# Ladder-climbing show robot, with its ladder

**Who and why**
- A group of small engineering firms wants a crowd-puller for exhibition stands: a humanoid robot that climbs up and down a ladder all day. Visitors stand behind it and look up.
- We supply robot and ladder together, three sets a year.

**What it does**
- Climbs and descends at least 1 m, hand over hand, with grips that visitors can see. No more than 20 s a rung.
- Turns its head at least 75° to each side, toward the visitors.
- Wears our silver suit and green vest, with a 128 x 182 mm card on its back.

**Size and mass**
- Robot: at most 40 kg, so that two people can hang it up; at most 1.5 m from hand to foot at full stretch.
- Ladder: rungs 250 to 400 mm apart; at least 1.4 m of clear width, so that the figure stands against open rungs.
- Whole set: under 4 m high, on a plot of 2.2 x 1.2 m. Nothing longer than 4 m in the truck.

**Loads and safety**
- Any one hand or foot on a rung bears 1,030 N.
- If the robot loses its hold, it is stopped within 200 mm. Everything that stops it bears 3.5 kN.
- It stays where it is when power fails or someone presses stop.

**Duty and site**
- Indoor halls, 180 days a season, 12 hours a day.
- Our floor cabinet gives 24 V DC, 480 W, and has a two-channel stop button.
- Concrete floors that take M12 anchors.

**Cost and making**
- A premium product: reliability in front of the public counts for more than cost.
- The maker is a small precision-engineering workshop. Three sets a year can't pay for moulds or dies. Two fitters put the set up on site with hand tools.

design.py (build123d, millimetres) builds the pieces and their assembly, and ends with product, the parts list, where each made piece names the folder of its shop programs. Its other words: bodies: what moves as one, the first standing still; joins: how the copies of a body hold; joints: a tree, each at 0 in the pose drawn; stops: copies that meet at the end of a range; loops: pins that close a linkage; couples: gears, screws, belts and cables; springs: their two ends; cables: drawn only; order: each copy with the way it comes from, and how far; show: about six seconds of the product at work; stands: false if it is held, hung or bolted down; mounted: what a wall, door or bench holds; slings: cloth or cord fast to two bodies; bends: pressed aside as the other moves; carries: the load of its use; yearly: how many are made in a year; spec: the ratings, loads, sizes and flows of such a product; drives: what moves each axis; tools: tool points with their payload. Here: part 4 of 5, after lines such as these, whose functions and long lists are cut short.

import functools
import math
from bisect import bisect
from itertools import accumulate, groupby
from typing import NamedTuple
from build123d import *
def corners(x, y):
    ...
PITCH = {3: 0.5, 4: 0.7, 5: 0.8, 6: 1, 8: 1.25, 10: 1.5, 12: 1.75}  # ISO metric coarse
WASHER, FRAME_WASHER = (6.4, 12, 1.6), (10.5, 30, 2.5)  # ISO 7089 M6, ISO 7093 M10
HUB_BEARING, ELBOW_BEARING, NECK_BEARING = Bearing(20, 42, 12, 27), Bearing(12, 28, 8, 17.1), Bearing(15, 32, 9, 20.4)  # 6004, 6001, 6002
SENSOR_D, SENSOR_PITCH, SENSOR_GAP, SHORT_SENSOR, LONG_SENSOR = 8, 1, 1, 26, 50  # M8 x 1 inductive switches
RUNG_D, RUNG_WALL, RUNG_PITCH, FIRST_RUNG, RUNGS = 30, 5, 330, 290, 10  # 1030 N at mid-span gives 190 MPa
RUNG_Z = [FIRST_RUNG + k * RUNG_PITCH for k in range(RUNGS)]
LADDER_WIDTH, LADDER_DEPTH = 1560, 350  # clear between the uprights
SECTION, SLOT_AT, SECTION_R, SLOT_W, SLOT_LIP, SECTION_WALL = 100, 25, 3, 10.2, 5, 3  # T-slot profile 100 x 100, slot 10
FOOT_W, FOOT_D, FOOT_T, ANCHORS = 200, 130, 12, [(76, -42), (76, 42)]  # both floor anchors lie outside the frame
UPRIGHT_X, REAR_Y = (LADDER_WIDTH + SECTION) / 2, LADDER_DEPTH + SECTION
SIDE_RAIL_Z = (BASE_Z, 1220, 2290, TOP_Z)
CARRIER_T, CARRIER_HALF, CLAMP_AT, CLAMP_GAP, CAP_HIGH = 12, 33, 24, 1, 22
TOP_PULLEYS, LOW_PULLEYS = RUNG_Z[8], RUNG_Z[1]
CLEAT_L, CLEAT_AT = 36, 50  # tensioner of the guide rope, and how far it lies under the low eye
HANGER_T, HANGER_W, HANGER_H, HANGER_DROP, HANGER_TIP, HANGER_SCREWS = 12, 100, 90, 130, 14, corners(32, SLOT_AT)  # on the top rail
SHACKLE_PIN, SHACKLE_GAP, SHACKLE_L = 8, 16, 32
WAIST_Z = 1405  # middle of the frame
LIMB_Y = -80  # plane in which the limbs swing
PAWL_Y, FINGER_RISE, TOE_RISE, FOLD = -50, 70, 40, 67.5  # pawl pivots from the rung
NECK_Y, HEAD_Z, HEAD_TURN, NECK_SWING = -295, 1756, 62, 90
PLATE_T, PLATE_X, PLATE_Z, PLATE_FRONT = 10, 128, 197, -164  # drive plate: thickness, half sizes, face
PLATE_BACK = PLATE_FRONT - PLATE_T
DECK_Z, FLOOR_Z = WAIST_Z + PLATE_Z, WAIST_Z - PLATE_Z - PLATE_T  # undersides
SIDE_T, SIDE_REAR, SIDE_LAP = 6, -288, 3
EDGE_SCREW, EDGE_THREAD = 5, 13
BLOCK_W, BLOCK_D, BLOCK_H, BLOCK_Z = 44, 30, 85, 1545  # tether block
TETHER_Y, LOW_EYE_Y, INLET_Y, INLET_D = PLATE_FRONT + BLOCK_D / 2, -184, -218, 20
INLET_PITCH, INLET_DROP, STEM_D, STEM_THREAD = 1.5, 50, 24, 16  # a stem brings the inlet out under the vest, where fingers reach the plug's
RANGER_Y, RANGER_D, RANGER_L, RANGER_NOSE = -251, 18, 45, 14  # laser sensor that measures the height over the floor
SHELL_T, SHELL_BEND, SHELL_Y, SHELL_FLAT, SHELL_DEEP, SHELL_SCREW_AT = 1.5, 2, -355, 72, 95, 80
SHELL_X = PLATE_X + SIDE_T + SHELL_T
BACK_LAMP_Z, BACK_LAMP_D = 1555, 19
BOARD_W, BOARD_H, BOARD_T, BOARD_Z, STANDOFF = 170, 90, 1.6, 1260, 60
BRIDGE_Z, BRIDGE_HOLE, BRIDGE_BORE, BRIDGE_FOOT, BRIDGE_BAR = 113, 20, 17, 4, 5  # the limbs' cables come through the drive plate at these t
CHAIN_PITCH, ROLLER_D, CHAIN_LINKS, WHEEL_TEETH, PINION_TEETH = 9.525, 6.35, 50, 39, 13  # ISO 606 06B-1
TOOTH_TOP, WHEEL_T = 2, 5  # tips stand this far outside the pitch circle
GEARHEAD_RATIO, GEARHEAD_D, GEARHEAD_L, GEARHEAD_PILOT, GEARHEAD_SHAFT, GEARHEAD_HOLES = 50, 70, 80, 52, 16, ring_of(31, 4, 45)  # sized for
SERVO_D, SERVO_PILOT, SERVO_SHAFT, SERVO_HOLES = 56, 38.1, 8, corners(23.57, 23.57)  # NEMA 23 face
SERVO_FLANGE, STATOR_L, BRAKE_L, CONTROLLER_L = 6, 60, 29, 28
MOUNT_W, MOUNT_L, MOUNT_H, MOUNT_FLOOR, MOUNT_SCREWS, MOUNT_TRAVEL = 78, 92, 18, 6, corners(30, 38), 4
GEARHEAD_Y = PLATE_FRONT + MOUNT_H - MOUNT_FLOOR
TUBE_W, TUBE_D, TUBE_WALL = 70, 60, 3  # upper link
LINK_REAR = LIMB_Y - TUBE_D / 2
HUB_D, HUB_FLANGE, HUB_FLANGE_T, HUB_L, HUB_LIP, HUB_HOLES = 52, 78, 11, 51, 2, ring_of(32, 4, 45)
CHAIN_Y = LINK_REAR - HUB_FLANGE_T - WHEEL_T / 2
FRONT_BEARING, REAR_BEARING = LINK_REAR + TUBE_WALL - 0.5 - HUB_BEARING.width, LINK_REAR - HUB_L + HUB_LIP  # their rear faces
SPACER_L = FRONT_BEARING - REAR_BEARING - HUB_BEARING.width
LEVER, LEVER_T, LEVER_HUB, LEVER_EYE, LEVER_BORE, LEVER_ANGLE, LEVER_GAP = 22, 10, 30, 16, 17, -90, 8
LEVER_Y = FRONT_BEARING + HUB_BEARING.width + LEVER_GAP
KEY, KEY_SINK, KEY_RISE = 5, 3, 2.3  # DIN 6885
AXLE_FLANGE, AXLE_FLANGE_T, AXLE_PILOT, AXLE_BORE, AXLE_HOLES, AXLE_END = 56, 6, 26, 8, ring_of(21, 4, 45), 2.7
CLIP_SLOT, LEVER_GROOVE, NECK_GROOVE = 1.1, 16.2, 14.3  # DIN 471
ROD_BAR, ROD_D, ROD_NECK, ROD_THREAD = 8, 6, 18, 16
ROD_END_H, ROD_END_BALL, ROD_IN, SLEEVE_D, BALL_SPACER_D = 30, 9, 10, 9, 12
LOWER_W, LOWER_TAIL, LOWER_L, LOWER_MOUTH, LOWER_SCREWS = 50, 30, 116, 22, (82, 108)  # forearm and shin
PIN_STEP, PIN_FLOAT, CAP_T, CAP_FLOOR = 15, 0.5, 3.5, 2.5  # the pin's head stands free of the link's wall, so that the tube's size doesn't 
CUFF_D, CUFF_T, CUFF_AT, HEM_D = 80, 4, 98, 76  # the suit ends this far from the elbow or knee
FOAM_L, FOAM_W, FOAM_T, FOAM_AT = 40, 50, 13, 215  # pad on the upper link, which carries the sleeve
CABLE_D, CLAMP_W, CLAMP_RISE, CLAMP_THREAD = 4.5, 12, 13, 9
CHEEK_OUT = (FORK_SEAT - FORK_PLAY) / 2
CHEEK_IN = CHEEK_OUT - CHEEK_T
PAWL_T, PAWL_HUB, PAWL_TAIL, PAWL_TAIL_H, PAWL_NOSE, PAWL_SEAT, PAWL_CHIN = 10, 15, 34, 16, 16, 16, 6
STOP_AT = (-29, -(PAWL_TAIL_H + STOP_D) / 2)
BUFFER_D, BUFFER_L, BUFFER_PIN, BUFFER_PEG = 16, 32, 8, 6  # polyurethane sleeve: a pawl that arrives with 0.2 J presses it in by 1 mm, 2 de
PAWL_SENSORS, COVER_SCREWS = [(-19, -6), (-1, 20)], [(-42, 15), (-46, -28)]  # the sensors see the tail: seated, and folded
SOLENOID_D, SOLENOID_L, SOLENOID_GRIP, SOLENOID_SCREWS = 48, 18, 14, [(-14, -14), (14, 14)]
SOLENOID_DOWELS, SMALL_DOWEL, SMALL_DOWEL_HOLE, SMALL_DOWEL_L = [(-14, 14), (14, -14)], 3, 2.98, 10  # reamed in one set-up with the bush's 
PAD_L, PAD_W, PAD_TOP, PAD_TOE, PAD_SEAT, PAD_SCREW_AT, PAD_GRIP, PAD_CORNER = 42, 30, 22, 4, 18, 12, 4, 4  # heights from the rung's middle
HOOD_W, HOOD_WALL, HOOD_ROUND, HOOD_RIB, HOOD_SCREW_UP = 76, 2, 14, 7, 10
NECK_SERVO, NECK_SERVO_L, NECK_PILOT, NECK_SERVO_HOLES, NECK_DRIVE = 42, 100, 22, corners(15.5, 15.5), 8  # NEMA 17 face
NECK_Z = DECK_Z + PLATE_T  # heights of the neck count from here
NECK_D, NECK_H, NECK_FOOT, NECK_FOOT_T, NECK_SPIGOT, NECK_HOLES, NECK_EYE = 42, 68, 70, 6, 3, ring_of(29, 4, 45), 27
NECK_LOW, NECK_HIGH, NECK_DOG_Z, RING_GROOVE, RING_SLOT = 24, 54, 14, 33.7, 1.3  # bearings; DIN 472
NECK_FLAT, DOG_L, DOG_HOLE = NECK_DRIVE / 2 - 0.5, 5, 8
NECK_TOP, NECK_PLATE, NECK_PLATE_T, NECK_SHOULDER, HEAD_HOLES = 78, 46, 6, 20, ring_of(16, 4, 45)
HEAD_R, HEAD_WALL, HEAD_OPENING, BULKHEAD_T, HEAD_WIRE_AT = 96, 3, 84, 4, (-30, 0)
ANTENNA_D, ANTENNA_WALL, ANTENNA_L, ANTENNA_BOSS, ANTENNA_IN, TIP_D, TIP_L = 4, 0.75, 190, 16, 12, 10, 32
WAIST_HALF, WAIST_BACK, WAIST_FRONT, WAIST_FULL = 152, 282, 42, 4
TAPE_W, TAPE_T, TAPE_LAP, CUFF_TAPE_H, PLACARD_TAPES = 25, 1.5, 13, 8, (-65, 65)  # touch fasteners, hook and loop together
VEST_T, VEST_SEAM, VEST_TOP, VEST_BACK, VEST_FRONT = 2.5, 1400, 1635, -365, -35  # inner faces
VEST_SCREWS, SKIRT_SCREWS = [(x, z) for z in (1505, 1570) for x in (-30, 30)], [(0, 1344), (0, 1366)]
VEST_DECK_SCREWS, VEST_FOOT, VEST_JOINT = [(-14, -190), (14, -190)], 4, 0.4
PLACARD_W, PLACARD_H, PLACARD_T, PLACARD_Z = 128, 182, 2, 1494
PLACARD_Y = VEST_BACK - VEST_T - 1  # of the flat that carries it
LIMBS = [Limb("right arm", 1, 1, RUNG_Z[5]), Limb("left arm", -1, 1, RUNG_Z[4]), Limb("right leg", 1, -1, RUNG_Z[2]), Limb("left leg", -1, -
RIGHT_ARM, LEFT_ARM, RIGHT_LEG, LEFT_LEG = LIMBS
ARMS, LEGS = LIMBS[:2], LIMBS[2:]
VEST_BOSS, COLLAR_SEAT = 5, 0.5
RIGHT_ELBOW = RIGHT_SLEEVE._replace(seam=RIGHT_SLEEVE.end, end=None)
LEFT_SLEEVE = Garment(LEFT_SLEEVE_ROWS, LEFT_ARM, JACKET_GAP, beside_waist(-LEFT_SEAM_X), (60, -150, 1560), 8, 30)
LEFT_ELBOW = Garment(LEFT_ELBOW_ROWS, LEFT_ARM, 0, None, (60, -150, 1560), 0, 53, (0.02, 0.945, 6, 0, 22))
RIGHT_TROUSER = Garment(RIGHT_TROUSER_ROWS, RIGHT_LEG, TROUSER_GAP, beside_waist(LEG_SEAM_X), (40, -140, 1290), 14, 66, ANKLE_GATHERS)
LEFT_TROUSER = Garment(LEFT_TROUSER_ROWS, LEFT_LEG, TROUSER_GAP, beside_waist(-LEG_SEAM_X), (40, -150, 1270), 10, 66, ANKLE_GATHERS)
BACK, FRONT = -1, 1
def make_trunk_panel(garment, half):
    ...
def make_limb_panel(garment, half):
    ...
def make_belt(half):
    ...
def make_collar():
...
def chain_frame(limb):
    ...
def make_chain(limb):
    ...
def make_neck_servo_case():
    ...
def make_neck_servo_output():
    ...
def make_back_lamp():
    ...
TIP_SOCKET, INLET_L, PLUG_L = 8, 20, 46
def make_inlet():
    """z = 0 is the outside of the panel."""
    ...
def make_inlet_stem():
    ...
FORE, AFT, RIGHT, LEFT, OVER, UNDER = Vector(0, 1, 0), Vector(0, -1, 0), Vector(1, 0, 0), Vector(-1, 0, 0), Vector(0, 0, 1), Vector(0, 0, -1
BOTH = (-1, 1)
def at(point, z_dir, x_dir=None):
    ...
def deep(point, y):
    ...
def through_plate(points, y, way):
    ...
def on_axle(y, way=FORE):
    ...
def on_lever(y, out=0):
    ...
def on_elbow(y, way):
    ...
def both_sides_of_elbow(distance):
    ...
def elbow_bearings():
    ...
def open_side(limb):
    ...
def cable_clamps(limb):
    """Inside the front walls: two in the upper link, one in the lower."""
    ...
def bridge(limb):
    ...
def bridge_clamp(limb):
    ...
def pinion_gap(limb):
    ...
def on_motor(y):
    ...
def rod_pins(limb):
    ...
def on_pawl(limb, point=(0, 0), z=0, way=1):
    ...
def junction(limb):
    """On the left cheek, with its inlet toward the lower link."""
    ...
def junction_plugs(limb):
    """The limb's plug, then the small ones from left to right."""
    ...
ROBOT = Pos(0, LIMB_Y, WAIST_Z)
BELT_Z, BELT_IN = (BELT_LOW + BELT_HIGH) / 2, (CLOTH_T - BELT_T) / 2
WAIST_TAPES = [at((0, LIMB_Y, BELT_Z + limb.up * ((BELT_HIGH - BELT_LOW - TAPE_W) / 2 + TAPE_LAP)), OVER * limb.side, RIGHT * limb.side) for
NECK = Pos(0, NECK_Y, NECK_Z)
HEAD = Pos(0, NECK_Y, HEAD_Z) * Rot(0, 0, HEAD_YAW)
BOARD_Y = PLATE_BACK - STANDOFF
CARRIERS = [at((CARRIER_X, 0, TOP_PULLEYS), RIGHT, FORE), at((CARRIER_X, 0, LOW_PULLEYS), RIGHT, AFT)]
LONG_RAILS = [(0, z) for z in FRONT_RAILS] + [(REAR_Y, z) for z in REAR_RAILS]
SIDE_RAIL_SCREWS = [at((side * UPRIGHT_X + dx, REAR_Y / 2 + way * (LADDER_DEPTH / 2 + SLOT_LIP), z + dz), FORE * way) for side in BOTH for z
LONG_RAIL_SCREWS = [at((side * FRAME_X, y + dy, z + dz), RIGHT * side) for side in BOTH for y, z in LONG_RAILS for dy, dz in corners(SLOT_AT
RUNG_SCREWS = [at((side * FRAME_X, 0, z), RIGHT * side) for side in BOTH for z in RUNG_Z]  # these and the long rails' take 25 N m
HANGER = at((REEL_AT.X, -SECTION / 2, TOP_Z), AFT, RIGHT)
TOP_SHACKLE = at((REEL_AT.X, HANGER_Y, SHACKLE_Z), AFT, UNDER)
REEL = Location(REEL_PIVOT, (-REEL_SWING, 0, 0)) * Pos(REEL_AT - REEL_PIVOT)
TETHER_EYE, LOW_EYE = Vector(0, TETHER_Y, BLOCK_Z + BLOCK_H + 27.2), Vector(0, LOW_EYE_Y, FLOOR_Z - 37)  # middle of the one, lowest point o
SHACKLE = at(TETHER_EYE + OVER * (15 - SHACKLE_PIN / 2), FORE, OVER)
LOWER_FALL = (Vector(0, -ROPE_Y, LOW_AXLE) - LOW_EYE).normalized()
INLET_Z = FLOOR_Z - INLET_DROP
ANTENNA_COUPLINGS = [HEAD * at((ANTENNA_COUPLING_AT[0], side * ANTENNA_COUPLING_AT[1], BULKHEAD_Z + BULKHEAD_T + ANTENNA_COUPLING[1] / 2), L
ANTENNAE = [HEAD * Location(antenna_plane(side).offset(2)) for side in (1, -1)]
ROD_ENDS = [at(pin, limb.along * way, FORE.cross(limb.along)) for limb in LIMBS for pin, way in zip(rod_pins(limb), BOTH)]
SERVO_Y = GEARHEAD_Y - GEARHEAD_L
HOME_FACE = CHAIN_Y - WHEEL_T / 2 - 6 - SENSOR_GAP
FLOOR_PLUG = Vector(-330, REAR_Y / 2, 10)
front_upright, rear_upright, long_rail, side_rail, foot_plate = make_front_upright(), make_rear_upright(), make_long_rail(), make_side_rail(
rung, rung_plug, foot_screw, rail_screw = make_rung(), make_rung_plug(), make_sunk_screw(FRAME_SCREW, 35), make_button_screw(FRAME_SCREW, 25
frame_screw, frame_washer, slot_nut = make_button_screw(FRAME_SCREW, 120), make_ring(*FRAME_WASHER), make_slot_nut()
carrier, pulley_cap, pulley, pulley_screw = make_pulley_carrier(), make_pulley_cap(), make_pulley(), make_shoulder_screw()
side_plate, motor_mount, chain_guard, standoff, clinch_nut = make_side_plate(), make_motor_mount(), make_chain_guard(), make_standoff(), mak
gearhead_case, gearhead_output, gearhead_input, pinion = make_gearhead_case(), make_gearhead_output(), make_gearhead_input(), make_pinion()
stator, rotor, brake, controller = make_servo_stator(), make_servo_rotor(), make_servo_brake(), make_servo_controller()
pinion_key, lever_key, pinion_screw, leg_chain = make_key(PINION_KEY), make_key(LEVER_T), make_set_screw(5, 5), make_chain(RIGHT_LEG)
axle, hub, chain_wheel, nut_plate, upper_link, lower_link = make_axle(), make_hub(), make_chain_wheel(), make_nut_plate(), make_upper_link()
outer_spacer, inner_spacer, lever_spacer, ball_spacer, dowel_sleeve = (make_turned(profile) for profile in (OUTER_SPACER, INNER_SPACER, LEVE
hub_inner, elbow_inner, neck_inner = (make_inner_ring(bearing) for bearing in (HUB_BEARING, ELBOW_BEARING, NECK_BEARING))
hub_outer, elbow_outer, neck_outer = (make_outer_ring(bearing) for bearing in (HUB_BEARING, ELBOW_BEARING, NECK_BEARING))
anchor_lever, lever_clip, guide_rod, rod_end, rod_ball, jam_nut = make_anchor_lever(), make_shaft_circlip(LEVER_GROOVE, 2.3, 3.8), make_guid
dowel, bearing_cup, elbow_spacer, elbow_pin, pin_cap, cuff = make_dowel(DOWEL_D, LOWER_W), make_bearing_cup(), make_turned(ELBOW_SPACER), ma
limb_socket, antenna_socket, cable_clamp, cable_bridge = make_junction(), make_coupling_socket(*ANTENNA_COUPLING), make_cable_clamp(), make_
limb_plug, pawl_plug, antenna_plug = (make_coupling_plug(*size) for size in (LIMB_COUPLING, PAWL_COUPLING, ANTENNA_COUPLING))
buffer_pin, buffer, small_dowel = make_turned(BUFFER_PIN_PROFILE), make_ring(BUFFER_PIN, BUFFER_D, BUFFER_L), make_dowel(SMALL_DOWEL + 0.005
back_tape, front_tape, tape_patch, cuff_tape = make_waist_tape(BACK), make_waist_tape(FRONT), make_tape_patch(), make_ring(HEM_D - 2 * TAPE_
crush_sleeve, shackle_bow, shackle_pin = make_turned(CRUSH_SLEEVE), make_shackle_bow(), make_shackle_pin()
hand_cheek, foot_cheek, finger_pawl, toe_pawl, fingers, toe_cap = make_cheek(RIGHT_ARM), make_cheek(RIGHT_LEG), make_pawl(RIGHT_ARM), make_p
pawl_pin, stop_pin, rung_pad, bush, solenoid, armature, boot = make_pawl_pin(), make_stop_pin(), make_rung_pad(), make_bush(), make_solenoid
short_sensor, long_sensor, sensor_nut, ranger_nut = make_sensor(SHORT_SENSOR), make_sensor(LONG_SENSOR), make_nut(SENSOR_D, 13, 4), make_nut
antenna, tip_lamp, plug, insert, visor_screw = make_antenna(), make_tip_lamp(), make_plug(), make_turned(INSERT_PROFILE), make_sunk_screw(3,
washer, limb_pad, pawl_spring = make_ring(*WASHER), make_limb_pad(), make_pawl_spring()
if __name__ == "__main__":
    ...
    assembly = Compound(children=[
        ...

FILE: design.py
        ROBOT * make_limb_panel(RIGHT_ELBOW, BACK),  # Silver suit cloth right elbow back-1
        ROBOT * make_limb_panel(RIGHT_ELBOW, FRONT),  # Silver suit cloth right elbow front-1
        ROBOT * make_trunk_panel(LEFT_SLEEVE, BACK),  # Silver suit cloth left jacket back-1
        ROBOT * make_trunk_panel(LEFT_SLEEVE, FRONT),  # Silver suit cloth left jacket front-1
        ROBOT * make_limb_panel(LEFT_SLEEVE, BACK),  # Silver suit cloth left sleeve back-1
        ROBOT * make_limb_panel(LEFT_SLEEVE, FRONT),  # Silver suit cloth left sleeve front-1
        ROBOT * make_limb_panel(LEFT_ELBOW, BACK),  # Silver suit cloth left elbow back-1
        ROBOT * make_limb_panel(LEFT_ELBOW, FRONT),  # Silver suit cloth left elbow front-1
        ROBOT * make_trunk_panel(RIGHT_TROUSER, BACK),  # Silver suit cloth right seat back-1
        ROBOT * make_trunk_panel(RIGHT_TROUSER, FRONT),  # Silver suit cloth right seat front-1
        ROBOT * make_limb_panel(RIGHT_TROUSER, BACK),  # Silver suit cloth right leg back-1
        ROBOT * make_limb_panel(RIGHT_TROUSER, FRONT),  # Silver suit cloth right leg front-1
        ROBOT * make_trunk_panel(LEFT_TROUSER, BACK),  # Silver suit cloth left seat back-1
        ROBOT * make_trunk_panel(LEFT_TROUSER, FRONT),  # Silver suit cloth left seat front-1
        ROBOT * make_limb_panel(LEFT_TROUSER, BACK),  # Silver suit cloth left leg back-1
        ROBOT * make_limb_panel(LEFT_TROUSER, FRONT),  # Silver suit cloth left leg front-1
        ROBOT * make_belt(BACK),  # Silver suit cloth belt back-1
        ROBOT * make_belt(FRONT),  # Silver suit cloth belt front-1
        *[place * back_tape for place in WAIST_TAPES],  # Back waist tape
        *[place * front_tape for place in WAIST_TAPES],  # Front waist tape
        *[at((side * (WAIST_HALF + BELT_IN), LIMB_Y, BELT_Z), LEFT * side, FORE) * tape_patch for side in BOTH],  # Belt tape
        *[at((0, y, BELT_Z), way, RIGHT) * tape_patch for y, way in ((VEST_BACK, FORE), (VEST_FRONT, AFT))],  # Vest tape
        *[at((0, PLACARD_Y, PLACARD_Z + z), AFT, RIGHT) * tape_patch for z in PLACARD_TAPES],  # Placard tape
        Pos(0, NECK_Y, VEST_TOP + VEST_T + COLLAR_SEAT) * make_collar(),  # Collar-1
        ROBOT * make_vest_back(),  # Vest back-1
        ROBOT * make_vest_front(),  # Vest front-1
        ROBOT * make_vest_skirt(),  # Vest skirt-1
        at((0, PLACARD_Y - TAPE_T, PLACARD_Z), AFT, RIGHT) * make_placard(),  # Placard-1
        *[at((x, SHELL_Y - VEST_BOSS, z), AFT) * make_button_screw(4, 10) for x, z in VEST_SCREWS + SKIRT_SCREWS],  # Vest screw
        *[Pos(x, y, NECK_Z + VEST_FOOT) * make_button_screw(4, 10) for x, y in VEST_DECK_SCREWS],  # Vest post screw
        *[at((side * UPRIGHT_X, 0, FOOT_T), OVER, LEFT * side) * front_upright for side in BOTH],  # Front upright
        *[Pos(side * UPRIGHT_X, REAR_Y, FOOT_T) * rear_upright for side in BOTH],  # Rear upright
        *[at((-LADDER_WIDTH / 2, y, z), RIGHT, AFT) * long_rail for y, z in LONG_RAILS],  # Long rail
        *[at((side * UPRIGHT_X, SECTION / 2, z), FORE, LEFT) * side_rail for side in BOTH for z in SIDE_RAIL_Z],  # Side rail
        *[at((side * UPRIGHT_X, y, 0), OVER, RIGHT * side) * foot_plate for side in BOTH for y in (0, REAR_Y)],  # Foot plate
        *[at((side * UPRIGHT_X + dx, y + dy, 0), UNDER) * foot_screw for side in BOTH for y in (0, REAR_Y) for dx, dy in corners(SLOT_AT, SLOT_AT)],  # Foot screw
        *[place * rail_screw for place in SIDE_RAIL_SCREWS],  # Side rail screw
        *[place * frame_screw for place in LONG_RAIL_SCREWS],  # Long rail screw
        *[place * Pos(0, 0, -FRAME_WASHER[2]) * frame_washer for place in LONG_RAIL_SCREWS],  # Long rail washer
        *[place * Pos(0, 0, -FRAME_WASHER[2] - SECTION) * crush_sleeve for place in LONG_RAIL_SCREWS],  # Crush sleeve
        *[place * rail_screw for place in RUNG_SCREWS],  # Rung screw
        *[place * Pos(0, 0, -FRAME_WASHER[2]) * frame_washer for place in RUNG_SCREWS],  # Rung washer
        *[at((-RUNG_L / 2, 0, z), RIGHT) * rung for z in RUNG_Z],  # Rung
        *[at((side * LADDER_WIDTH / 2, 0, z), LEFT * side) * rung_plug for z in RUNG_Z for side in BOTH],  # Rung plug
        *[place * carrier for place in CARRIERS],  # Pulley carrier
        *[place * pulley_cap for place in CARRIERS],  # Pulley cap
        *[place * at(hole.at, FORE) * make_cap_screw(6, 35) for place in CARRIERS for hole in CAP_HOLES],  # Cap screw
        *[place * Pos(x, y, CARRIER_T + 0.1) * pulley for place in CARRIERS for x, y in PULLEY_AT],  # Pulley
        *[place * Pos(x, y, CARRIER_T) * pulley_screw for place in CARRIERS for x, y in PULLEY_AT],  # Pulley screw
        HANGER * make_hanger(),  # Hanger-1
        *[HANGER * Pos(x, y, -SLOT_LIP) * slot_nut for x, y in HANGER_SCREWS],  # Slot nut
        *[HANGER * Pos(x, y, HANGER_T) * make_cap_screw(8, 25) for x, y in HANGER_SCREWS],  # Hanger screw
        REEL * make_arrester_case(),  # Arrester case-1
        at(REEL.position, RIGHT) * make_arrester_drum(),  # Arrester drum-1
        REEL * make_arrester_eye(),  # Arrester eye-1
        *[place * shackle_bow for place in (SHACKLE, TOP_SHACKLE)],  # Shackle bow
        *[place * shackle_pin for place in (SHACKLE, TOP_SHACKLE)],  # Shackle pin
        at(LOW_EYE + LOWER_FALL * CLEAT_AT, LOWER_FALL, RIGHT) * make_cleat(),  # Rope cleat-1
        at((0, PLATE_FRONT, WAIST_Z), AFT, RIGHT) * make_drive_plate(),  # Drive plate-1
        *[at((x, PLATE_FRONT, WAIST_Z), RIGHT, FORE) * side_plate for x in (-PLATE_X - SIDE_T, PLATE_X)],  # Side plate
        Pos(0, PLATE_FRONT, DECK_Z) * make_deck(),  # Deck-1
        Pos(0, PLATE_FRONT, FLOOR_Z) * make_floor_plate(),  # Floor plate-1
        *[at((side * (PLATE_X + SIDE_T), y, z), RIGHT * side) * make_button_screw(EDGE_SCREW, 16) for side in BOTH for y, z in SIDE_SCREW_YZ],  # Side screw
        *[at((x, PLATE_FRONT + y, WAIST_Z + way * (PLATE_Z + PLATE_T)), OVER * way) * make_button_screw(EDGE_SCREW, 20) for way in BOTH for x, y in END_SCREW_AT],  # End screw
        Pos(0, TETHER_Y, BLOCK_Z) * make_tether_block(),  # Tether block-1
        *[place * make_cap_screw(8, 25) for place in through_plate(BLOCK_SCREW_AT, PLATE_BACK, AFT)],  # Block screw
        Pos(0, TETHER_Y, BLOCK_Z + BLOCK_H) * make_eye_bolt(12, 20.5, 30, 54, 30, 53),  # Tether eye-1
        at((0, LOW_EYE_Y, FLOOR_Z), UNDER, RIGHT) * make_eye_bolt(6, 13, 20, 36, 20, 36),  # Low eye-1
        Location(SHELLS[0][0]) * make_chest_shell(),  # Chest shell-1
        Location(SHELLS[1][0]) * make_waist_shell(),  # Waist shell-1
        Location(SHELLS[2][0]) * make_seat_shell(),  # Seat shell-1
        *[at((side * SHELL_X, y, z), RIGHT * side) * make_button_screw(4, 8) for side in BOTH for y, z in SHELL_SCREW_YZ],  # Shell screw
        *[at((x, SHELL_Y + SHELL_T, z), FORE) * clinch_nut for x, z in VEST_SCREWS + SKIRT_SCREWS],  # Clinch nut
        at((0, SHELL_Y, BACK_LAMP_Z), AFT) * make_back_lamp(),  # Back lamp-1
        at((0, SHELL_Y + SHELL_T, BACK_LAMP_Z), FORE) * make_nut(BACK_LAMP_D, 22, 3),  # Back lamp nut-1
        *[place * standoff for place in through_plate(STANDOFF_AT, PLATE_BACK, AFT)],  # Standoff
        at((0, BOARD_Y, BOARD_Z), AFT, RIGHT) * make_board(),  # Board-1
        *[place * make_button_screw(4, 8) for place in through_plate(STANDOFF_AT, BOARD_Y - BOARD_T, AFT)],  # Board screw
        Pos(0, INLET_Y, FLOOR_Z) * make_inlet_stem(),  # Inlet stem-1
        Pos(0, INLET_Y, INLET_Z) * make_inlet(),  # Inlet-1
        Pos(0, INLET_Y, FLOOR_Z + PLATE_T) * make_nut(INLET_D, 24, 4),  # Inlet nut-1
        *[place * plug for place in (Pos(0, INLET_Y, INLET_Z - 3), at(FLOOR_PLUG, LEFT))],  # Plug
        Pos(0, RANGER_Y, FLOOR_Z - RANGER_NOSE) * make_sensor(RANGER_L, RANGER_D),  # Height sensor-1
        *[at((0, RANGER_Y, z), way, RIGHT) * ranger_nut for z, way in ((FLOOR_Z, UNDER), (FLOOR_Z + PLATE_T, OVER))],  # Height sensor nut
        *[place * motor_mount for place in on_motor(PLATE_FRONT)],  # Motor mount
        *[place * washer for place in through_plate(MOUNT_SCREW_AT, PLATE_BACK, AFT)],  # Mount washer
        *[place * make_cap_screw(6, 25) for place in through_plate(MOUNT_SCREW_AT, PLATE_BACK - WASHER[2], AFT)],  # Mount screw
        *[place * gearhead_case for place in on_motor(GEARHEAD_Y)],  # Gearhead case
        *[at(deep(limb.motor, GEARHEAD_Y), FORE, pinion_gap(limb)) * gearhead_output for limb in LIMBS],  # Gearhead output
        *[place * gearhead_input for place in on_motor(GEARHEAD_Y)],  # Gearhead input
        *[place * at(CLAMP_SCREW, FORE) * make_cap_screw(4, 12) for place in on_motor(GEARHEAD_Y)],  # Clamp screw
        *[place * Pos(x, y, MOUNT_FLOOR) * make_cap_screw(5, 16) for place in on_motor(GEARHEAD_Y) for x, y in GEARHEAD_HOLES],  # Gearhead screw
        *[place * stator for place in on_motor(SERVO_Y)],  # Servo stator
        *[place * rotor for place in on_motor(SERVO_Y)],  # Servo rotor
        *[place * brake for place in on_motor(SERVO_Y)],  # Servo brake
        *[place * controller for place in on_motor(SERVO_Y)],  # Servo controller
        *[place * at((x, y, -SERVO_FLANGE), UNDER) * make_cap_screw(4, 16) for place in on_motor(SERVO_Y) for x, y in SERVO_HOLES],  # Servo screw
        *[at(deep(limb.motor + pinion_gap(limb) * (GEARHEAD_SHAFT / 2 - KEY_SINK), GEARHEAD_Y + PINION_SEAT + 2 + PINION_KEY / 2), pinion_gap(limb), FORE) * pinion_key for limb in LIMBS],  # Pinion key
        *[at(deep(limb.motor, CHAIN_Y), AFT, pinion_gap(limb)) * pinion for limb in LIMBS],  # Pinion
        *[at(deep(limb.motor + pinion_gap(limb) * (GEARHEAD_SHAFT / 2 - KEY_SINK + KEY + 5), CHAIN_Y - PINION_SCREW), pinion_gap(limb)) * pinion_screw for limb in LIMBS],  # Pinion screw
        Location(chain_frame(RIGHT_ARM)) * make_chain(RIGHT_ARM),  # Right arm chain-1
        Location(chain_frame(LEFT_ARM)) * make_chain(LEFT_ARM),  # Left arm chain-1
        *[Location(chain_frame(limb)) * leg_chain for limb in LEGS],  # Leg chain
        *[at(deep(limb.pivot, PLATE_FRONT), FORE, limb.to_motor) * chain_guard for limb in LIMBS],  # Chain guard
        *[place * make_cap_screw(4, 16) for place in through_plate(GUARD_SCREW_AT, PLATE_FRONT + GUARD_FOOT, FORE)],  # Guard screw
        *[place * long_sensor for place in through_plate(HOME_SENSOR_AT, HOME_FACE, AFT)],  # Home sensor
        *[place * sensor_nut for place in through_plate(HOME_SENSOR_AT, PLATE_BACK, AFT)],  # Home sensor nut
        *[place * axle for place in on_lever(PLATE_BACK)],  # Axle
        *[place * make_cap_screw(6, 16) for place in through_plate(AXLE_SCREW_AT, PLATE_BACK - AXLE_FLANGE_T, AFT)],  # Axle screw
        *[place * hub for place in on_axle(LINK_REAR)],  # Hub
        *[place * hub_inner for pair in zip(on_axle(REAR_BEARING), on_axle(FRONT_BEARING)) for place in pair],  # Hub bearing inner ring
        *[place * hub_outer for pair in zip(on_axle(REAR_BEARING), on_axle(FRONT_BEARING)) for place in pair],  # Hub bearing outer ring
        *[place * outer_spacer for place in on_axle(FRONT_BEARING - SPACER_L)],  # Outer spacer
        *[place * inner_spacer for place in on_axle(FRONT_BEARING - SPACER_L)],  # Inner spacer
        *[place * chain_wheel for place in on_axle(CHAIN_Y - WHEEL_T / 2)],  # Chain wheel
        *[place * Pos(x, y, 0) * make_cap_screw(6, 25) for place in on_axle(CHAIN_Y - WHEEL_T / 2, AFT) for x, y in HUB_HOLES],  # Hub screw
        *[place * nut_plate for place in on_axle(LINK_REAR + TUBE_WALL)],  # Nut plate
        *[at(limb.pivot, limb.along.cross(open_side(limb)), limb.along) * upper_link for limb in LIMBS],  # Upper link
        *[at(deep(limb.pivot + limb.along * FOAM_AT, LINK_REAR + TUBE_D), FORE, limb.along) * tape_patch for limb in LIMBS],  # Pad tape
        *[at(deep(limb.pivot + limb.along * FOAM_AT, LINK_REAR + TUBE_D + TAPE_T), FORE, limb.along) * limb_pad for limb in LIMBS],  # Limb pad
        *[place * lever_spacer for place in on_lever(LEVER_Y - LEVER_GAP)],  # Lever spacer
        *[place * anchor_lever for place in on_lever(LEVER_Y)],  # Anchor lever
        *[at(deep(limb.pivot - limb.lever * (LEVER_BORE / 2 - KEY_SINK), LEVER_Y + LEVER_T / 2), -limb.lever, FORE) * lever_key for limb in LIMBS],  # Lever key
        *[place * lever_clip for place in on_lever(LEVER_Y + LEVER_T)],  # Lever circlip
        *[place * ball_spacer for place in on_lever(LEVER_Y + LEVER_T, LEVER)],  # Ball spacer
        *[place * washer for place in on_lever(LIMB_Y + ROD_END_BALL / 2, LEVER)],  # Lever washer
        *[place * make_cap_screw(ROD_D, 25) for place in on_lever(LIMB_Y + ROD_END_BALL / 2 + WASHER[2], LEVER)],  # Lever screw
        *[place * rod_end for place in ROD_ENDS],  # Rod end
        *[place * rod_ball for place in ROD_ENDS],  # Rod end ball
        *[place * at((0, 0, -ROD_END_H), UNDER, RIGHT) * jam_nut for place in ROD_ENDS],  # Jam nut
        *[at(rod_pins(limb)[0] + limb.along * (ROD_END_H - ROD_IN), limb.along) * guide_rod for limb in LIMBS],  # Guide rod
        *[at(deep(rod_pins(limb)[1], LIMB_Y - LOWER_W / 2), FORE) * dowel for limb in LIMBS],  # Dowel
        *[at(rod_pins(limb)[1] + FORE * way * ROD_END_BALL / 2, FORE * way) * dowel_sleeve for limb in LIMBS for way in BOTH],  # Dowel sleeve
        *[at(limb.elbow, FORE * limb.side * limb.up, OVER * limb.up) * lower_link for limb in LIMBS],  # Lower link
        *[place * bearing_cup for place in both_sides_of_elbow(LOWER_W / 2)],  # Bearing cup
        *[place * elbow_inner for place in elbow_bearings()],  # Elbow bearing inner ring
        *[place * elbow_outer for place in elbow_bearings()],  # Elbow bearing outer ring

        *[place * elbow_spacer for place in on_elbow(LIMB_Y - RING_FACE + ELBOW_BEARING.width, FORE)],  # Elbow spacer
        *[place * elbow_pin for place in on_elbow(LINK_REAR + PIN_L, FORE)],  # Elbow pin
        *[place * pin_cap for place in on_elbow(LINK_REAR, AFT)],  # Pin cap
        *[place * make_button_screw(6, 16) for place in on_elbow(LINK_REAR - CAP_T, AFT)],  # Pin screw
        *[bridge(limb) * cable_bridge for limb in (RIGHT_ARM, RIGHT_LEG)],  # Cable bridge
        *[place * make_button_screw(4, 12) for place in through_plate(BRIDGE_SCREW_AT, PLATE_FRONT + BRIDGE_FOOT, FORE)],  # Bridge screw
        *[bridge_clamp(limb) * cable_clamp for limb in LIMBS],  # Bridge clamp
        *[bridge_clamp(limb) * at((0, 0, -BRIDGE_BAR), UNDER) * make_button_screw(4, 10) for limb in LIMBS],  # Bridge clamp screw
        *[place * cable_clamp for limb in LIMBS for place in cable_clamps(limb)],  # Cable clamp
        *[place * at((0, 0, -TUBE_WALL), UNDER) * make_button_screw(4, 10) for limb in LIMBS for place in cable_clamps(limb)],  # Cable clamp screw
        *[junction(limb) * limb_socket for limb in LIMBS],  # Limb socket
        *[on_pawl(limb, point, -CHEEK_OUT, -1) * make_cap_screw(3, 10) for limb in LIMBS for point in JUNCTION_SCREW_AT],  # Socket screw
        *[junction_plugs(limb)[0] * limb_plug for limb in LIMBS],  # Limb plug
        *[place * pawl_plug for limb in LIMBS for place in junction_plugs(limb)[1:]],  # Pawl plug
        *[at(limb.elbow + OVER * limb.up * CUFF_AT, UNDER * limb.up) * cuff_tape for limb in LIMBS],  # Cuff tape
        *[at(limb.elbow + OVER * limb.up * CUFF_AT, OVER * limb.up, RIGHT) * cuff for limb in LIMBS],  # Cuff
        *[on_pawl(limb, z=z) * hand_cheek for limb in ARMS for z in (-CHEEK_OUT, CHEEK_IN)],  # Hand cheek
        *[on_pawl(limb, z=z) * foot_cheek for limb in LEGS for z in (-CHEEK_OUT, CHEEK_IN)],  # Foot cheek
        *[on_pawl(limb, point, way * LOWER_W / 2, way) * make_button_screw(6, 10) for limb in LIMBS for way in BOTH for point in tongue_screws(limb)],  # Cheek screw
        *[on_pawl(limb, z=way * CHEEK_IN, way=-way) * bush for limb in LIMBS for way in BOTH],  # Pawl bush
        *[on_pawl(limb, STOP_AT) * stop_pin for limb in LIMBS],  # Stop pin
        *[on_pawl(limb, buffer_at(limb)) * buffer_pin for limb in LIMBS],  # Buffer pin
        *[on_pawl(limb, buffer_at(limb), -BUFFER_L / 2) * buffer for limb in LIMBS],  # Urethane buffer
        *[on_pawl(limb, point, CHEEK_IN) * small_dowel for limb in LIMBS for point in SOLENOID_DOWELS],  # Solenoid dowel
        *[on_pawl(limb) * pawl_pin for limb in LIMBS],  # Pawl pin
        *[on_pawl(limb) * at((PAWL_SEAT / 2 - KEY_SINK, 0, 0), RIGHT, OVER) * lever_key for limb in LIMBS],  # Pawl key
        *[on_pawl(limb) * pawl_spring for limb in LIMBS],  # Pawl spring
        *[on_pawl(limb, z=-PAWL_T / 2) * finger_pawl for limb in ARMS],  # Finger pawl
        *[on_pawl(limb, z=-PAWL_T / 2) * toe_pawl for limb in LEGS],  # Toe pawl
        *[on_pawl(limb, (RUNG_X, -limb.rise)) * rung_pad for limb in LIMBS],  # Rung pad
        *[at((limb.elbow.X, way * PAD_SCREW_AT, limb.rung + PAD_TOP - PAD_GRIP), UNDER) * make_button_screw(4, 12) for limb in LIMBS for way in BOTH],  # Pad screw
        *[on_pawl(limb) * fingers for limb in ARMS],  # Fingers
        *[on_pawl(limb) * toe_cap for limb in LEGS],  # Toe cap
        *[on_pawl(limb, hood_screw(limb), HOOD_RIB) * make_cap_screw(4, 10) for limb in LIMBS],  # Hood screw
        *[on_pawl(limb, z=CHEEK_OUT) * solenoid for limb in LIMBS],  # Solenoid case
        *[on_pawl(limb, z=CHEEK_OUT) * armature for limb in LIMBS],  # Solenoid armature
        *[on_pawl(limb, point, CHEEK_OUT + SOLENOID_GRIP) * make_cap_screw(3, 20) for limb in LIMBS for point in SOLENOID_SCREWS],  # Solenoid screw
        *[on_pawl(limb, point, -PAWL_T / 2 - SENSOR_GAP, -1) * short_sensor for limb in LIMBS for point in PAWL_SENSORS],  # Pawl sensor
        *[on_pawl(limb, point, -CHEEK_OUT, -1) * sensor_nut for limb in LIMBS for point in PAWL_SENSORS],  # Pawl sensor nut
        Pos(RIGHT_ARM.elbow.X, 0, RIGHT_ARM.rung) * make_right_mitten(),  # Right mitten-1
        Pos(LEFT_ARM.elbow.X, 0, LEFT_ARM.rung) * make_left_mitten(),  # Left mitten-1
        *[Pos(limb.elbow.X, 0, limb.rung) * boot for limb in LEGS],  # Boot
        *[on_pawl(limb, point, way * (CHEEK_OUT + COVER_BOSS), way) * make_cap_screw(4, 10) for limb in LIMBS for way in BOTH for point in COVER_SCREWS],  # Cover screw
        NECK * Pos(0, 0, -PLATE_T) * make_neck_servo_case(),  # Neck servo case-1
        NECK * Pos(0, 0, -PLATE_T) * make_neck_servo_output(),  # Neck servo output-1
        *[NECK * Pos(x, y, -NECK_SCREW_SINK) * make_cap_screw(3, 12) for x, y in NECK_SERVO_HOLES],  # Neck servo screw
        NECK * make_neck_housing(),  # Neck housing-1
        *[NECK * Pos(x, y, NECK_FOOT_T) * make_cap_screw(5, 14) for x, y in NECK_HOLES],  # Neck screw
        *[NECK * Pos(0, 0, z) * neck_inner for z in (NECK_LOW, NECK_HIGH)],  # Neck bearing inner ring
        *[NECK * Pos(0, 0, z) * neck_outer for z in (NECK_LOW, NECK_HIGH)],  # Neck bearing outer ring
        NECK * Pos(0, 0, NECK_LOW + NECK_BEARING.width) * make_turned(NECK_SPACER),  # Neck spacer-1
        NECK * Pos(0, 0, NECK_LOW + NECK_BEARING.width) * make_turned(NECK_INNER_SPACER),  # Neck inner spacer-1
        NECK * Pos(0, 0, NECK_RING) * make_bore_circlip(),  # Neck bore circlip-1
        NECK * make_neck_shaft(),  # Neck shaft-1
        NECK * Pos(0, 0, NECK_LOW - 1) * make_shaft_circlip(NECK_GROOVE, 2.2, 3.6),  # Neck shaft circlip-1
        NECK * at((0, NECK_FLAT + DOG_L, NECK_DOG_Z), FORE) * make_cap_screw(4, DOG_L),  # Neck set screw-1
        *[NECK * at(hole.at, -Vector(hole.way)) * make_cap_screw(5, 12) for hole in NECK_STOP_HOLES],  # Neck stop screw
        HEAD * make_head_shell(),  # Head shell-1
        *[NECK * Pos(x, y, NECK_TOP + BULKHEAD_T) * make_cap_screw(4, 10) for x, y in HEAD_HOLES],  # Head screw
        HEAD * at((HEAD_R - PORT_DEEP, 0, 0), RIGHT) * make_head_port(),  # Head port-1
        *[HEAD * Location(seat) * insert for side in (1, -1) for seat in visor_seats(side, INSERT_FACE)],  # Insert
        *[HEAD * Location(seat) * visor_screw for side in (1, -1) for seat in visor_seats(side, VISOR_SUNK)],  # Visor screw
        HEAD * make_right_visor(),  # Right visor-1
        HEAD * make_left_visor(),  # Left visor-1
        *[place * antenna for place in ANTENNAE],  # Antenna
        *[place * Pos(0, 0, ANTENNA_L - TIP_SOCKET) * tip_lamp for place in ANTENNAE],  # Tip lamp
        *[place * antenna_socket for place in ANTENNA_COUPLINGS],  # Antenna socket
        *[place * antenna_plug for place in ANTENNA_COUPLINGS],  # Antenna plug
    ])


# ================================================================ product
def copies(name, count, first=0):
    return [f"{name}-{first + k + 1}" for k in range(count)]


def of(limb, name, each=1):
    """The copies of a piece that belong to a limb."""
    return copies(name, each, LIMBS.index(limb) * each)


def either(limb, hand, foot, each=1):
    return copies(hand if limb.up > 0 else foot, each, each * (limb.side < 0))


def cheeks(limb):
    return either(limb, "Hand cheek", "Foot cheek", 2)


def pawl(limb):
    return either(limb, "Finger pawl", "Toe pawl")[0]


def cover(limb):
    return either(limb, "", "Boot")[0] if limb.up < 0 else f"{limb.name.split()[0].title()} mitten-1"


def hood(limb):
    return either(limb, "Fingers", "Toe cap")[0]


def chain(limb):
    return either(limb, "", "Leg chain")[0] if limb.up < 0 else f"{limb.name.capitalize()} chain-1"


def joint(limb, hand, foot):
    return f"{limb.name.split()[0]} {hand if limb.up > 0 else foot}"


def shoulder(limb):
    return joint(limb, "shoulder", "hip")


def grip(limb):
    return joint(limb, "fingers", "toes")


def cloth(part):
    return [f"Silver suit cloth {part} {half}-1" for half in ("back", "front")]


def xyz(point):
    return [round(v, 3) + 0.0 for v in point]


def way_of(direction):
    return [round(v, 6) + 0.0 for v in Vector(direction).normalized()]


def made(name, material, finish, **more):
    return {name: {"folder": name.lower().replace("silver suit cloth", "suit").replace(" ", "_"), "material": material, "finish": finish, **more}}


def thread(male, d, start, end, pitch=None):
    return {"male": male, "d": d, "pitch": pitch or PITCH[d], "from": xyz(start), "to": xyz(end)}


ALU, HARD_ALU, SHEET, STAINLESS, NYLON = "aluminium 6061-T6", "aluminium 7075-T6", "aluminium 5052-H32", "stainless steel 304", "PA12"
BRIGHT, BLACK, SILVER_CLOTH, VEST_GREEN = "aluminium", "black anodised aluminium", "#b9b4a8 fabric", "#1f3a36 paint"
QUARTERS = [[f"{limb.name.split()[0]} {part}" for part in (("jacket", "sleeve", "elbow") if limb.up > 0 else ("seat", "leg"))] for limb in LIMBS]  # from the waist to the cuff
TRUNK_CLOTH, ALL_CLOTH = [parts[0] for parts in QUARTERS], ["belt", *(part for parts in QUARTERS for part in parts)]
SERVO = "integrated servo motor 56 mm, 24 V 4 A, 0.9 N m at low speed and 0.3 N m at 2000 rpm, with battery-free multi-turn absolute encoder, controller, two-channel safe torque off, and 1 N m spring brake with leads of its own, 24 V 7 W"
GEARBOX = f"planetary gearbox 70 mm, {GEARHEAD_RATIO}:1, 50 N m, on taper roller output bearings for 2800 N radial"
SOLENOID = "rotary solenoid 48 mm with two dowel holes and thermal fuse, 24 V 72 W at 25% duty, 0.25 N m through 75 degrees; holds 0.35 N m at a quarter of that power"  # it never bottoms: 2 degrees are spare at the stop pin, 5.5 at the buffer
NECK_UNIT = "integrated servo motor 42 mm, 24 V 0.3 N m, with battery-free multi-turn absolute encoder, two-channel safe torque off and 10:1 planetary gearbox"
ROD_END = "female rod end M6, right-hand, bore 6, 6.8 kN"
CHAIN = {"bought": f"roller chain ISO 606 06B-1, {CHAIN_LINKS} links, for sprockets of {WHEEL_TEETH} and {PINION_TEETH} teeth", "material": "steel", "finish": "grey steel", "grams": 195}
LARGE_WASHER = {"bought": "large or penny washer ISO7093 M10, 30 x 2.5, zinc steel", "material": "steel", "finish": "zinc steel", "grams": 12.2}
SHORT_KEY = {"bought": "square-ended parallel key DIN6885 B 5 x 5 x 10, steel C45", "material": "steel C45", "finish": "steel", "grams": 2}
LAMP = "panel indicator lamp 19 mm, LED, 24 V DC, blue"
INLET = "circular power connector M20, panel socket, 2 poles 24 V 25 A, 3 for the stop loop and 2 for the bus"
ARRESTER = "retracting fall arrester for loads of 10 to 60 kg, with steel eye and 3 m of 4 mm steel wire; its drum locks within 100 mm, and its brake limits the pull to 2 kN"
D_SHACKLE = "D shackle 8 mm with screw pin, stainless, 20 kN breaking load"
RANGER = "laser distance sensor M18 with two nuts, class 1, 0.1 to 4 m, 24 V, analogue output"
ANTENNA_CONNECTOR = "latching wire-to-wire connector, 2 poles 1 A, with adhesive foot"
CABLE_CLAMP = {"bought": "hinged cable clamp for 4.5 cable, lined, with M4 insert", "material": "PA6", "finish": "black plastic", "grams": 3, "threads": [thread(False, 4, (0, 0, 0), (0, 0, CLAMP_THREAD))]}


def sensor(length):
    return {"bought": f"inductive sensor M8 x {length}, 24 V PNP, 2 mm on all metals", "material": "brass", "finish": "nickel", "grams": length // 3, "threads": [thread(True, SENSOR_D, (0, 0, 0), (0, 0, length), SENSOR_PITCH)]}


def tape(length, grams, wide=TAPE_W):
    return {"bought": f"touch fastener tape, hook and loop, {wide} x {length}", "material": "fabric", "finish": "dark grey fabric", "grams": grams}


PIECES = {}
for entry in (
    *(made(name[:-2], "fabric", SILVER_CLOTH) for part in ALL_CLOTH for name in cloth(part)), made("Collar", "fabric", SILVER_CLOTH), made("Cuff", "felt", "dark grey felt"),
    made("Limb pad", "foam", "dark grey foam"), *(made(name, NYLON, VEST_GREEN) for name in ("Vest back", "Vest front", "Vest skirt")), made("Placard", "card", "#eeeadf plastic"),
    *(made(name, "aluminium 6063-T6", BRIGHT) for name in ("Front upright", "Rear upright", "Long rail", "Side rail", "Lower link")),
    made("Foot plate", SHEET, BRIGHT), made("Rung", STAINLESS, "polished stainless steel"), made("Rung plug", STAINLESS, "polished stainless steel"),
    *(made(name, ALU, BRIGHT) for name in ("Pulley carrier", "Pulley cap", "Tether block", "Motor mount", "Upper link", "Hub", "Outer spacer", "Inner spacer", "Lever spacer", "Elbow spacer", "Dowel sleeve", "Bearing cup", "Neck housing", "Neck spacer", "Neck inner spacer")),
    *(made(name, ALU, BLACK) for name in ("Drive plate", "Side plate", "Deck", "Floor plate")),
    *(made(name, SHEET, BRIGHT) for name in ("Chest shell", "Waist shell", "Seat shell")),
    *(made(name, HARD_ALU, BRIGHT) for name in ("Anchor lever", "Hand cheek", "Foot cheek", "Finger pawl", "Toe pawl", "Neck shaft")),
    made("Axle", "alloy steel 42CrMo4", "blackened steel"), made("Chain wheel", "steel C45", "blackened steel"), *(made(name, "mild steel S235", "zinc steel") for name in ("Nut plate", "Hanger")),
    *(made(name, STAINLESS, "stainless steel") for name in ("Guide rod", "Ball spacer", "Elbow pin", "Pin cap", "Pawl pin", "Stop pin", "Buffer pin", "Crush sleeve")), made("Antenna", "PA6", "dark grey plastic"),
    made("Pawl spring", "stainless spring steel 301", "stainless steel", flexible=True),
    made("Rung pad", "acetal (POM)", "black plastic"), *(made(name, NYLON, "black plastic") for name in ("Chain guard", "Cable bridge")), made("Board", "FR4", "green plastic"),
    *(made(name, NYLON, "#aeb0ab paint") for name in ("Right mitten", "Left mitten", "Fingers", "Head shell")),
    *(made(name, NYLON, "#15171a paint") for name in ("Boot", "Toe cap", "Head port")), *(made(name, NYLON, "#34363d paint") for name in ("Right visor", "Left visor")),
):
    PIECES |= entry
PIECES |= {name: {"bought": size} for size, names in {
    "ISO10642 M10x35": ("Foot screw",), "ISO10642 M3x6": ("Visor screw",), "ISO7380 M10x25": ("Side rail screw", "Rung screw"), "ISO7380 M10x120": ("Long rail screw",), "ISO7380 M6x16": ("Pin screw",), "ISO7380 M6x10": ("Cheek screw",),
    "ISO7380 M5x20": ("End screw",), "ISO7380 M5x16": ("Side screw",), "ISO7380 M4x12": ("Pad screw", "Bridge screw"), "ISO7380 M4x10": ("Vest screw", "Vest post screw", "Cable clamp screw", "Bridge clamp screw"), "ISO7380 M4x8": ("Shell screw", "Board screw"),
    "ISO4762 M8x25": ("Block screw", "Hanger screw"), "ISO4762 M6x35": ("Cap screw",), "ISO4762 M6x25": ("Hub screw", "Lever screw", "Mount screw"), "ISO4762 M6x16": ("Axle screw",),
    "ISO4762 M5x16": ("Gearhead screw",), "ISO4762 M5x14": ("Neck screw",), "ISO4762 M5x12": ("Neck stop screw",), "ISO4762 M4x16": ("Servo screw", "Guard screw"), "ISO4762 M4x12": ("Clamp screw",), "ISO4762 M4x10": ("Cover screw", "Hood screw", "Head screw"),
    "ISO4762 M3x10": ("Socket screw",), "ISO4762 M3x12": ("Neck servo screw",), "ISO4762 M3x20": ("Solenoid screw",), "ISO4026 M5x5": ("Pinion screw",), "ISO4762 M4x5": ("Neck set screw",),
    "ISO4035 M6": ("Jam nut",), "ISO4035 M8x1": ("Home sensor nut", "Pawl sensor nut"), "CLINCH M4": ("Clinch nut",), "INSERT M3x4": ("Insert",), "ISO7089 M6": ("Mount washer", "Lever washer"),
    "BEARING 6004": ("Hub bearing inner ring", "Hub bearing outer ring"), "BEARING 6001": ("Elbow bearing inner ring", "Elbow bearing outer ring"), "BEARING 6002": ("Neck bearing inner ring", "Neck bearing outer ring"),
}.items() for name in names}
PIECES |= {
    "Long rail washer": LARGE_WASHER, "Rung washer": LARGE_WASHER,
    "Slot nut": {"bought": "T-slot sliding block for profile, slot 10, M8, steel", "material": "steel", "finish": "zinc steel", "grams": 21, "threads": [thread(False, 8, (0, 0, SLOT_NUT_NOSE), (0, 0, -SLOT_NUT_T))]},
    "Dowel": {"bought": "hardened dowel pin 6 m6 x 50, steel, ISO 8734", "material": "hardened steel", "finish": "steel", "grams": 11},
    "Servo stator": {"bought": SERVO, "material": "steel", "finish": "black paint", "grams": 750},
    "Servo rotor": {"bought": SERVO, "material": "steel", "finish": "steel", "grams": 220},
    "Servo brake": {"bought": SERVO, "material": "steel", "finish": "zinc steel", "grams": 380},
    "Servo controller": {"bought": SERVO, "material": "aluminium", "finish": "blue paint", "grams": 130},
    "Gearhead case": {"bought": GEARBOX, "material": "steel", "finish": "blackened steel", "grams": 1050,
                      "threads": [*(thread(False, 5, (x, y, 0), (x, y, -12)) for x, y in GEARHEAD_HOLES), *(thread(False, 4, (x, y, -GEARHEAD_L), (x, y, 12 - GEARHEAD_L)) for x, y in SERVO_HOLES)]},
    "Gearhead output": {"bought": GEARBOX, "material": "steel", "finish": "steel", "grams": 440},
    "Gearhead input": {"bought": GEARBOX, "material": "steel", "finish": "steel", "grams": 110,
                       "threads": [thread(False, 4, (CLAMP_SCREW[0], -CLAMP_SLIT / 2, CLAMP_SCREW[2]), (CLAMP_SCREW[0], -9.5, CLAMP_SCREW[2]))]},
    "Pinion": {"bought": f"sprocket 06B-1, {PINION_TEETH} teeth, bore {GEARHEAD_SHAFT}, keyway 5", "material": "steel C45", "finish": "steel", "grams": 110,
               "threads": [thread(False, 5, (PINION_HUB / 2, 0, PINION_SCREW), (GEARHEAD_SHAFT / 2 + KEY_RISE, 0, PINION_SCREW))]},
    "Right arm chain": CHAIN, "Left arm chain": CHAIN, "Leg chain": CHAIN,
    "Pinion key": {"bought": "square-ended parallel key DIN6885 B 5 x 5 x 20, steel C45", "material": "steel C45", "finish": "steel", "grams": 3.9},
    "Lever key": SHORT_KEY, "Pawl key": SHORT_KEY,
    "Lever circlip": {"bought": "shaft circlip DIN 471 17 x 1, groove 16.2 x 1.1", "material": "spring steel", "finish": "blackened spring steel", "grams": 0.8, "flexible": True},
    "Neck shaft circlip": {"bought": "shaft circlip DIN 471 15 x 1, groove 14.3 x 1.1", "material": "spring steel", "finish": "blackened spring steel", "grams": 0.7, "flexible": True},
    "Neck bore circlip": {"bought": "bore circlip DIN 472 32 x 1.2, groove 33.7 x 1.3", "material": "spring steel", "finish": "blackened spring steel", "grams": 2.3, "flexible": True},
    "Rod end": {"bought": ROD_END, "material": "zinc steel", "finish": "zinc steel", "grams": 19.6, "threads": [thread(False, ROD_D, (0, 0, -ROD_END_H), (0, 0, 12 - ROD_END_H))]},
    "Rod end ball": {"bought": ROD_END, "material": "bearing steel", "finish": "chrome", "grams": 5.4},
    **{f"Antenna {half}": {"bought": ANTENNA_CONNECTOR, "material": "PA6", "finish": "black plastic", "grams": 0.4} for half in ("socket", "plug")},
    "Limb socket": {"bought": "passive junction block, latching inlet of 6 poles 5 A and three keyed outlets, with M3 inserts", "material": "PA6", "finish": "black plastic", "grams": 11,
                    "threads": [thread(False, 3, hole.at, Vector(hole.at) + Vector(hole.way) * hole.deep) for hole in JUNCTION_TAPS]},
    "Limb plug": {"bought": "latching cable plug, 6 poles 5 A", "material": "PA6", "finish": "black plastic", "grams": 2},
    "Pawl plug": {"bought": "latching cable plug, keyed, 3 poles 3 A", "material": "PA6", "finish": "black plastic", "grams": 0.4},
    "Cable clamp": CABLE_CLAMP, "Bridge clamp": CABLE_CLAMP,
    "Urethane buffer": {"bought": "polyurethane spring 16 x 8 x 32, 90 Shore A", "material": "TPU", "finish": "#c9772b plastic", "grams": 6},
    "Solenoid dowel": {"bought": "hardened dowel pin 3 m6 x 10, steel, ISO 8734", "material": "hardened steel", "finish": "steel", "grams": 0.55},
    "Back waist tape": tape(325, 4.9), "Front waist tape": tape(95, 1.5), "Cuff tape": tape(235, 1.2, CUFF_TAPE_H), **{f"{place} tape": tape(TAPE_W, 0.4) for place in ("Belt", "Vest", "Placard", "Pad")},
    "Pawl bush": {"bought": "flanged composite bush 12 x 14 x 7, flange 20", "material": "mild steel strip with sintered bronze and PTFE lining", "finish": "tin-plated steel", "grams": 3.4},
    "Solenoid case": {"bought": SOLENOID, "material": "steel", "finish": "zinc steel", "grams": 180},
    "Solenoid armature": {"bought": SOLENOID, "material": "steel", "finish": "steel", "grams": 20},
    "Home sensor": sensor(LONG_SENSOR), "Pawl sensor": sensor(SHORT_SENSOR),
    "Height sensor": {"bought": RANGER, "material": "brass", "finish": "nickel", "grams": 40, "threads": [thread(True, RANGER_D, (0, 0, 0), (0, 0, RANGER_L), 1)]},
    "Height sensor nut": {"bought": RANGER, "material": "brass", "finish": "nickel", "grams": 5, "threads": [thread(False, RANGER_D, (0, 0, 0), (0, 0, 4), 1)]},
    "Neck servo case": {"bought": NECK_UNIT, "material": "steel", "finish": "black paint", "grams": 640, "threads": [thread(False, 3, (x, y, 0), (x, y, -8)) for x, y in NECK_SERVO_HOLES]},
    "Neck servo output": {"bought": NECK_UNIT, "material": "steel", "finish": "steel", "grams": 80},
    "Standoff": {"bought": "male-female hexagon standoff M4 x 60 + 8, 7 across flats, brass", "material": "brass", "finish": "brass", "grams": 21,
                 "threads": [thread(True, 4, (0, 0, 0), (0, 0, -8)), thread(False, 4, (0, 0, STANDOFF), (0, 0, STANDOFF - 10))]},
    "Tether eye": {"bought": "eye bolt DIN580 M12, 340 kg, steel C15E, zinc-plated", "material": "forged steel C15E", "finish": "zinc steel", "grams": 163, "threads": [thread(True, 12, (0, 0, -20.5), (0, 0, 0))]},
    "Low eye": {"bought": "eye bolt M6, 75 kg, steel C15E, zinc-plated", "material": "forged steel C15E", "finish": "zinc steel", "grams": 50, "threads": [thread(True, 6, (0, 0, -13), (0, 0, 0))]},
    "Pulley": {"bought": "rope pulley 55 x 12, bore 8, for rope of 4", "material": "PA6", "finish": "#d8d6c8 plastic", "grams": 20},
    "Pulley screw": {"bought": "shoulder screw 8 x 12, M6, ISO 7379, 12.9", "material": "alloy steel 12.9", "finish": "blackened steel", "grams": 11.9,
                     "threads": [thread(True, 6, (0, 0, -SHOULDER_NECK), (0, 0, -SHOULDER_THREAD))]},
    "Rope cleat": {"bought": "rope tensioning cleat for rope of 4, 600 N", "material": "aluminium", "finish": "aluminium", "grams": 11},
    "Arrester case": {"bought": ARRESTER, "material": "aluminium", "finish": "#c0281e paint", "grams": 2000},
    "Arrester drum": {"bought": ARRESTER, "material": "steel", "finish": "zinc steel", "grams": 1400},
    "Arrester eye": {"bought": ARRESTER, "material": "forged steel", "finish": "zinc steel", "grams": 85},
    "Shackle bow": {"bought": D_SHACKLE, "material": "stainless steel 316", "finish": "stainless steel", "grams": 45, "threads": [thread(False, SHACKLE_PIN, (0, 0, -SHACKLE_GAP / 2), (0, 0, -SHACKLE_GAP / 2 - SHACKLE_PIN))]},
    "Shackle pin": {"bought": D_SHACKLE, "material": "stainless steel 316", "finish": "stainless steel", "grams": 17, "threads": [thread(True, SHACKLE_PIN, (0, 0, -SHACKLE_GAP / 2 + 2), (0, 0, -SHACKLE_GAP / 2 - SHACKLE_PIN))]},
    "Back lamp": {"bought": LAMP, "material": "brass", "finish": "blue plastic", "grams": 35, "threads": [thread(True, BACK_LAMP_D, (0, 0, 0), (0, 0, -26), 1)]},
    "Back lamp nut": {"bought": LAMP, "material": "brass", "finish": "nickel", "grams": 3.5, "threads": [thread(False, BACK_LAMP_D, (0, 0, 0), (0, 0, 3), 1)]},
    "Tip lamp": {"bought": "LED tip lamp 10 x 32, 24 V 15 mA, red", "material": "PC", "finish": "#ffb3a0 plastic", "grams": 3},
    "Inlet": {"bought": INLET, "material": "brass", "finish": "nickel", "grams": 40, "threads": [thread(True, INLET_D, (0, 0, 0), (0, 0, INLET_L), INLET_PITCH), thread(True, 16, (0, 0, -3), (0, 0, -13), 1)]},
    "Inlet nut": {"bought": INLET, "material": "brass", "finish": "nickel", "grams": 6, "threads": [thread(False, INLET_D, (0, 0, 0), (0, 0, 4), INLET_PITCH)]},
    "Inlet stem": {"bought": "conduit extension M20 x 1.5, male and female, 50 long, brass", "material": "brass", "finish": "nickel", "grams": 100,
                   "threads": [thread(True, INLET_D, (0, 0, 0), (0, 0, STEM_THREAD), INLET_PITCH), thread(False, INLET_D, (0, 0, -INLET_DROP), (0, 0, INLET_L + 2 - INLET_DROP), INLET_PITCH)]},
    "Plug": {"bought": "circular power connector, locking cable plug, 2 poles 24 V 25 A, 3 for the stop loop and 2 for the bus", "material": "PA6", "finish": "black plastic", "grams": 35, "threads": [thread(False, 16, (0, 0, 0), (0, 0, -10), 1)]},
}

BODIES = {
    "ladder": ["Front upright-1"],
    "torso": [*(name for part in (*TRUNK_CLOTH, "belt") for name in cloth(part)), "Collar-1", "Vest back-1", "Vest front-1", "Vest skirt-1", "Placard-1", *copies("Vest screw", 6), *copies("Vest post screw", 2),
              "Drive plate-1", *copies("Side plate", 2), "Deck-1", "Floor plate-1",
              *copies("Side screw", 14), *copies("End screw", 8), "Tether block-1", *copies("Block screw", 4), "Tether eye-1", "Low eye-1", "Chest shell-1", "Waist shell-1", "Seat shell-1", *copies("Shell screw", 12),
              *copies("Clinch nut", 6), "Back lamp-1", "Back lamp nut-1", *copies("Standoff", 6), "Board-1", *copies("Board screw", 6), "Inlet-1", "Inlet nut-1", "Plug-1", "Neck servo case-1", *copies("Neck servo screw", 4),
              "Neck housing-1", *copies("Neck screw", 4), *copies("Neck bearing outer ring", 2), "Neck spacer-1", "Neck bore circlip-1", *copies("Neck stop screw", 2),
              "Inlet stem-1", "Height sensor-1", *copies("Height sensor nut", 2), "Shackle bow-1", "Shackle pin-1", "Rope cleat-1",
              *copies("Back waist tape", 4), *copies("Front waist tape", 4), *copies("Belt tape", 2), *copies("Vest tape", 2), *copies("Placard tape", 2),
              *copies("Cable bridge", 2), *copies("Bridge screw", 2), *copies("Bridge clamp", 4), *copies("Bridge clamp screw", 4)],
    "arrester drum": ["Arrester drum-1"],
    "head": ["Neck shaft-1", "Neck servo output-1", *copies("Neck bearing inner ring", 2), "Neck inner spacer-1", "Neck shaft circlip-1", "Neck set screw-1", "Head shell-1", *copies("Head screw", 4), "Head port-1", "Right visor-1", "Left visor-1",
             *copies("Insert", 6), *copies("Visor screw", 6), *copies("Antenna", 2), *copies("Tip lamp", 2), *copies("Antenna socket", 2), *copies("Antenna plug", 2)],
}
JOINS = [*([f"Rung plug-{k + 1}", f"Rung-{k // 2 + 1}", "weld"] for k in range(2 * RUNGS)), *([socket, "Head shell-1", "glue"] for socket in copies("Antenna socket", 2)),
         *([f"{name}-{k + 1}", f"Rung-{RUNG_Z.index(z) + 1}", "clamp"] for k, z in enumerate((TOP_PULLEYS, LOW_PULLEYS)) for name in ("Pulley carrier", "Pulley cap")),
         *([nut, "Chest shell-1" if k < 4 else "Waist shell-1", "press"] for k, nut in enumerate(copies("Clinch nut", 6))),
         ["Arrester eye-1", "Shackle bow-2", "linked"], ["Neck bearing inner ring-2", "Neck shaft-1", "press"], *([insert, "Head shell-1", "press"] for insert in copies("Insert", 6)),  # the inserts are melted in
         ["Head port-1", "Head shell-1", "glue"], ["Antenna-1", "Right visor-1", "glue"], ["Antenna-2", "Left visor-1", "glue"], *([f"Tip lamp-{k}", f"Antenna-{k}", "glue"] for k in (1, 2)),
         *(["Collar-1", vest, "rests"] for vest in ("Vest back-1", "Vest front-1"))]
# Seams are sewn only within a quarter of the suit. Wherever it comes apart lies a touch fastener, with one half sewn or stuck to each side.
for limb, parts in zip(LIMBS, QUARTERS):
    trunk, part = parts[0], parts[-1]
    JOINS += [*([*cloth(each), "sew"] for each in parts), *([*pair, "sew"] for a, b in zip(parts, parts[1:]) for pair in zip(cloth(a), cloth(b))), [cloth(part)[1], *of(limb, "Limb pad"), "glue"],
              *([*of(limb, name), piece, "sew"] for name, *pieces in zip(("Back waist tape", "Front waist tape"), cloth("belt"), cloth(trunk)) for piece in pieces),
              *([*of(limb, "Cuff tape"), piece, "sew"] for piece in (*cloth(part), *of(limb, "Cuff"))), *([*of(limb, "Pad tape"), *of(limb, name), "glue"] for name in ("Limb pad", "Upper link"))]
JOINS += [*([patch, belt, "sew"] for patch in copies("Belt tape", 2) for belt in cloth("belt")), *([*pair, "sew"] for pair in zip(copies("Vest tape", 2), cloth("belt"))),
          ["Vest tape-1", "Vest back-1", "glue"], *(["Vest tape-2", vest, "glue"] for vest in ("Vest front-1", "Vest skirt-1")),
          *([patch, piece, "glue"] for patch in copies("Placard tape", 2) for piece in ("Placard-1", "Vest back-1"))]
FOLDED = {grip(limb): FOLD for limb in LIMBS}
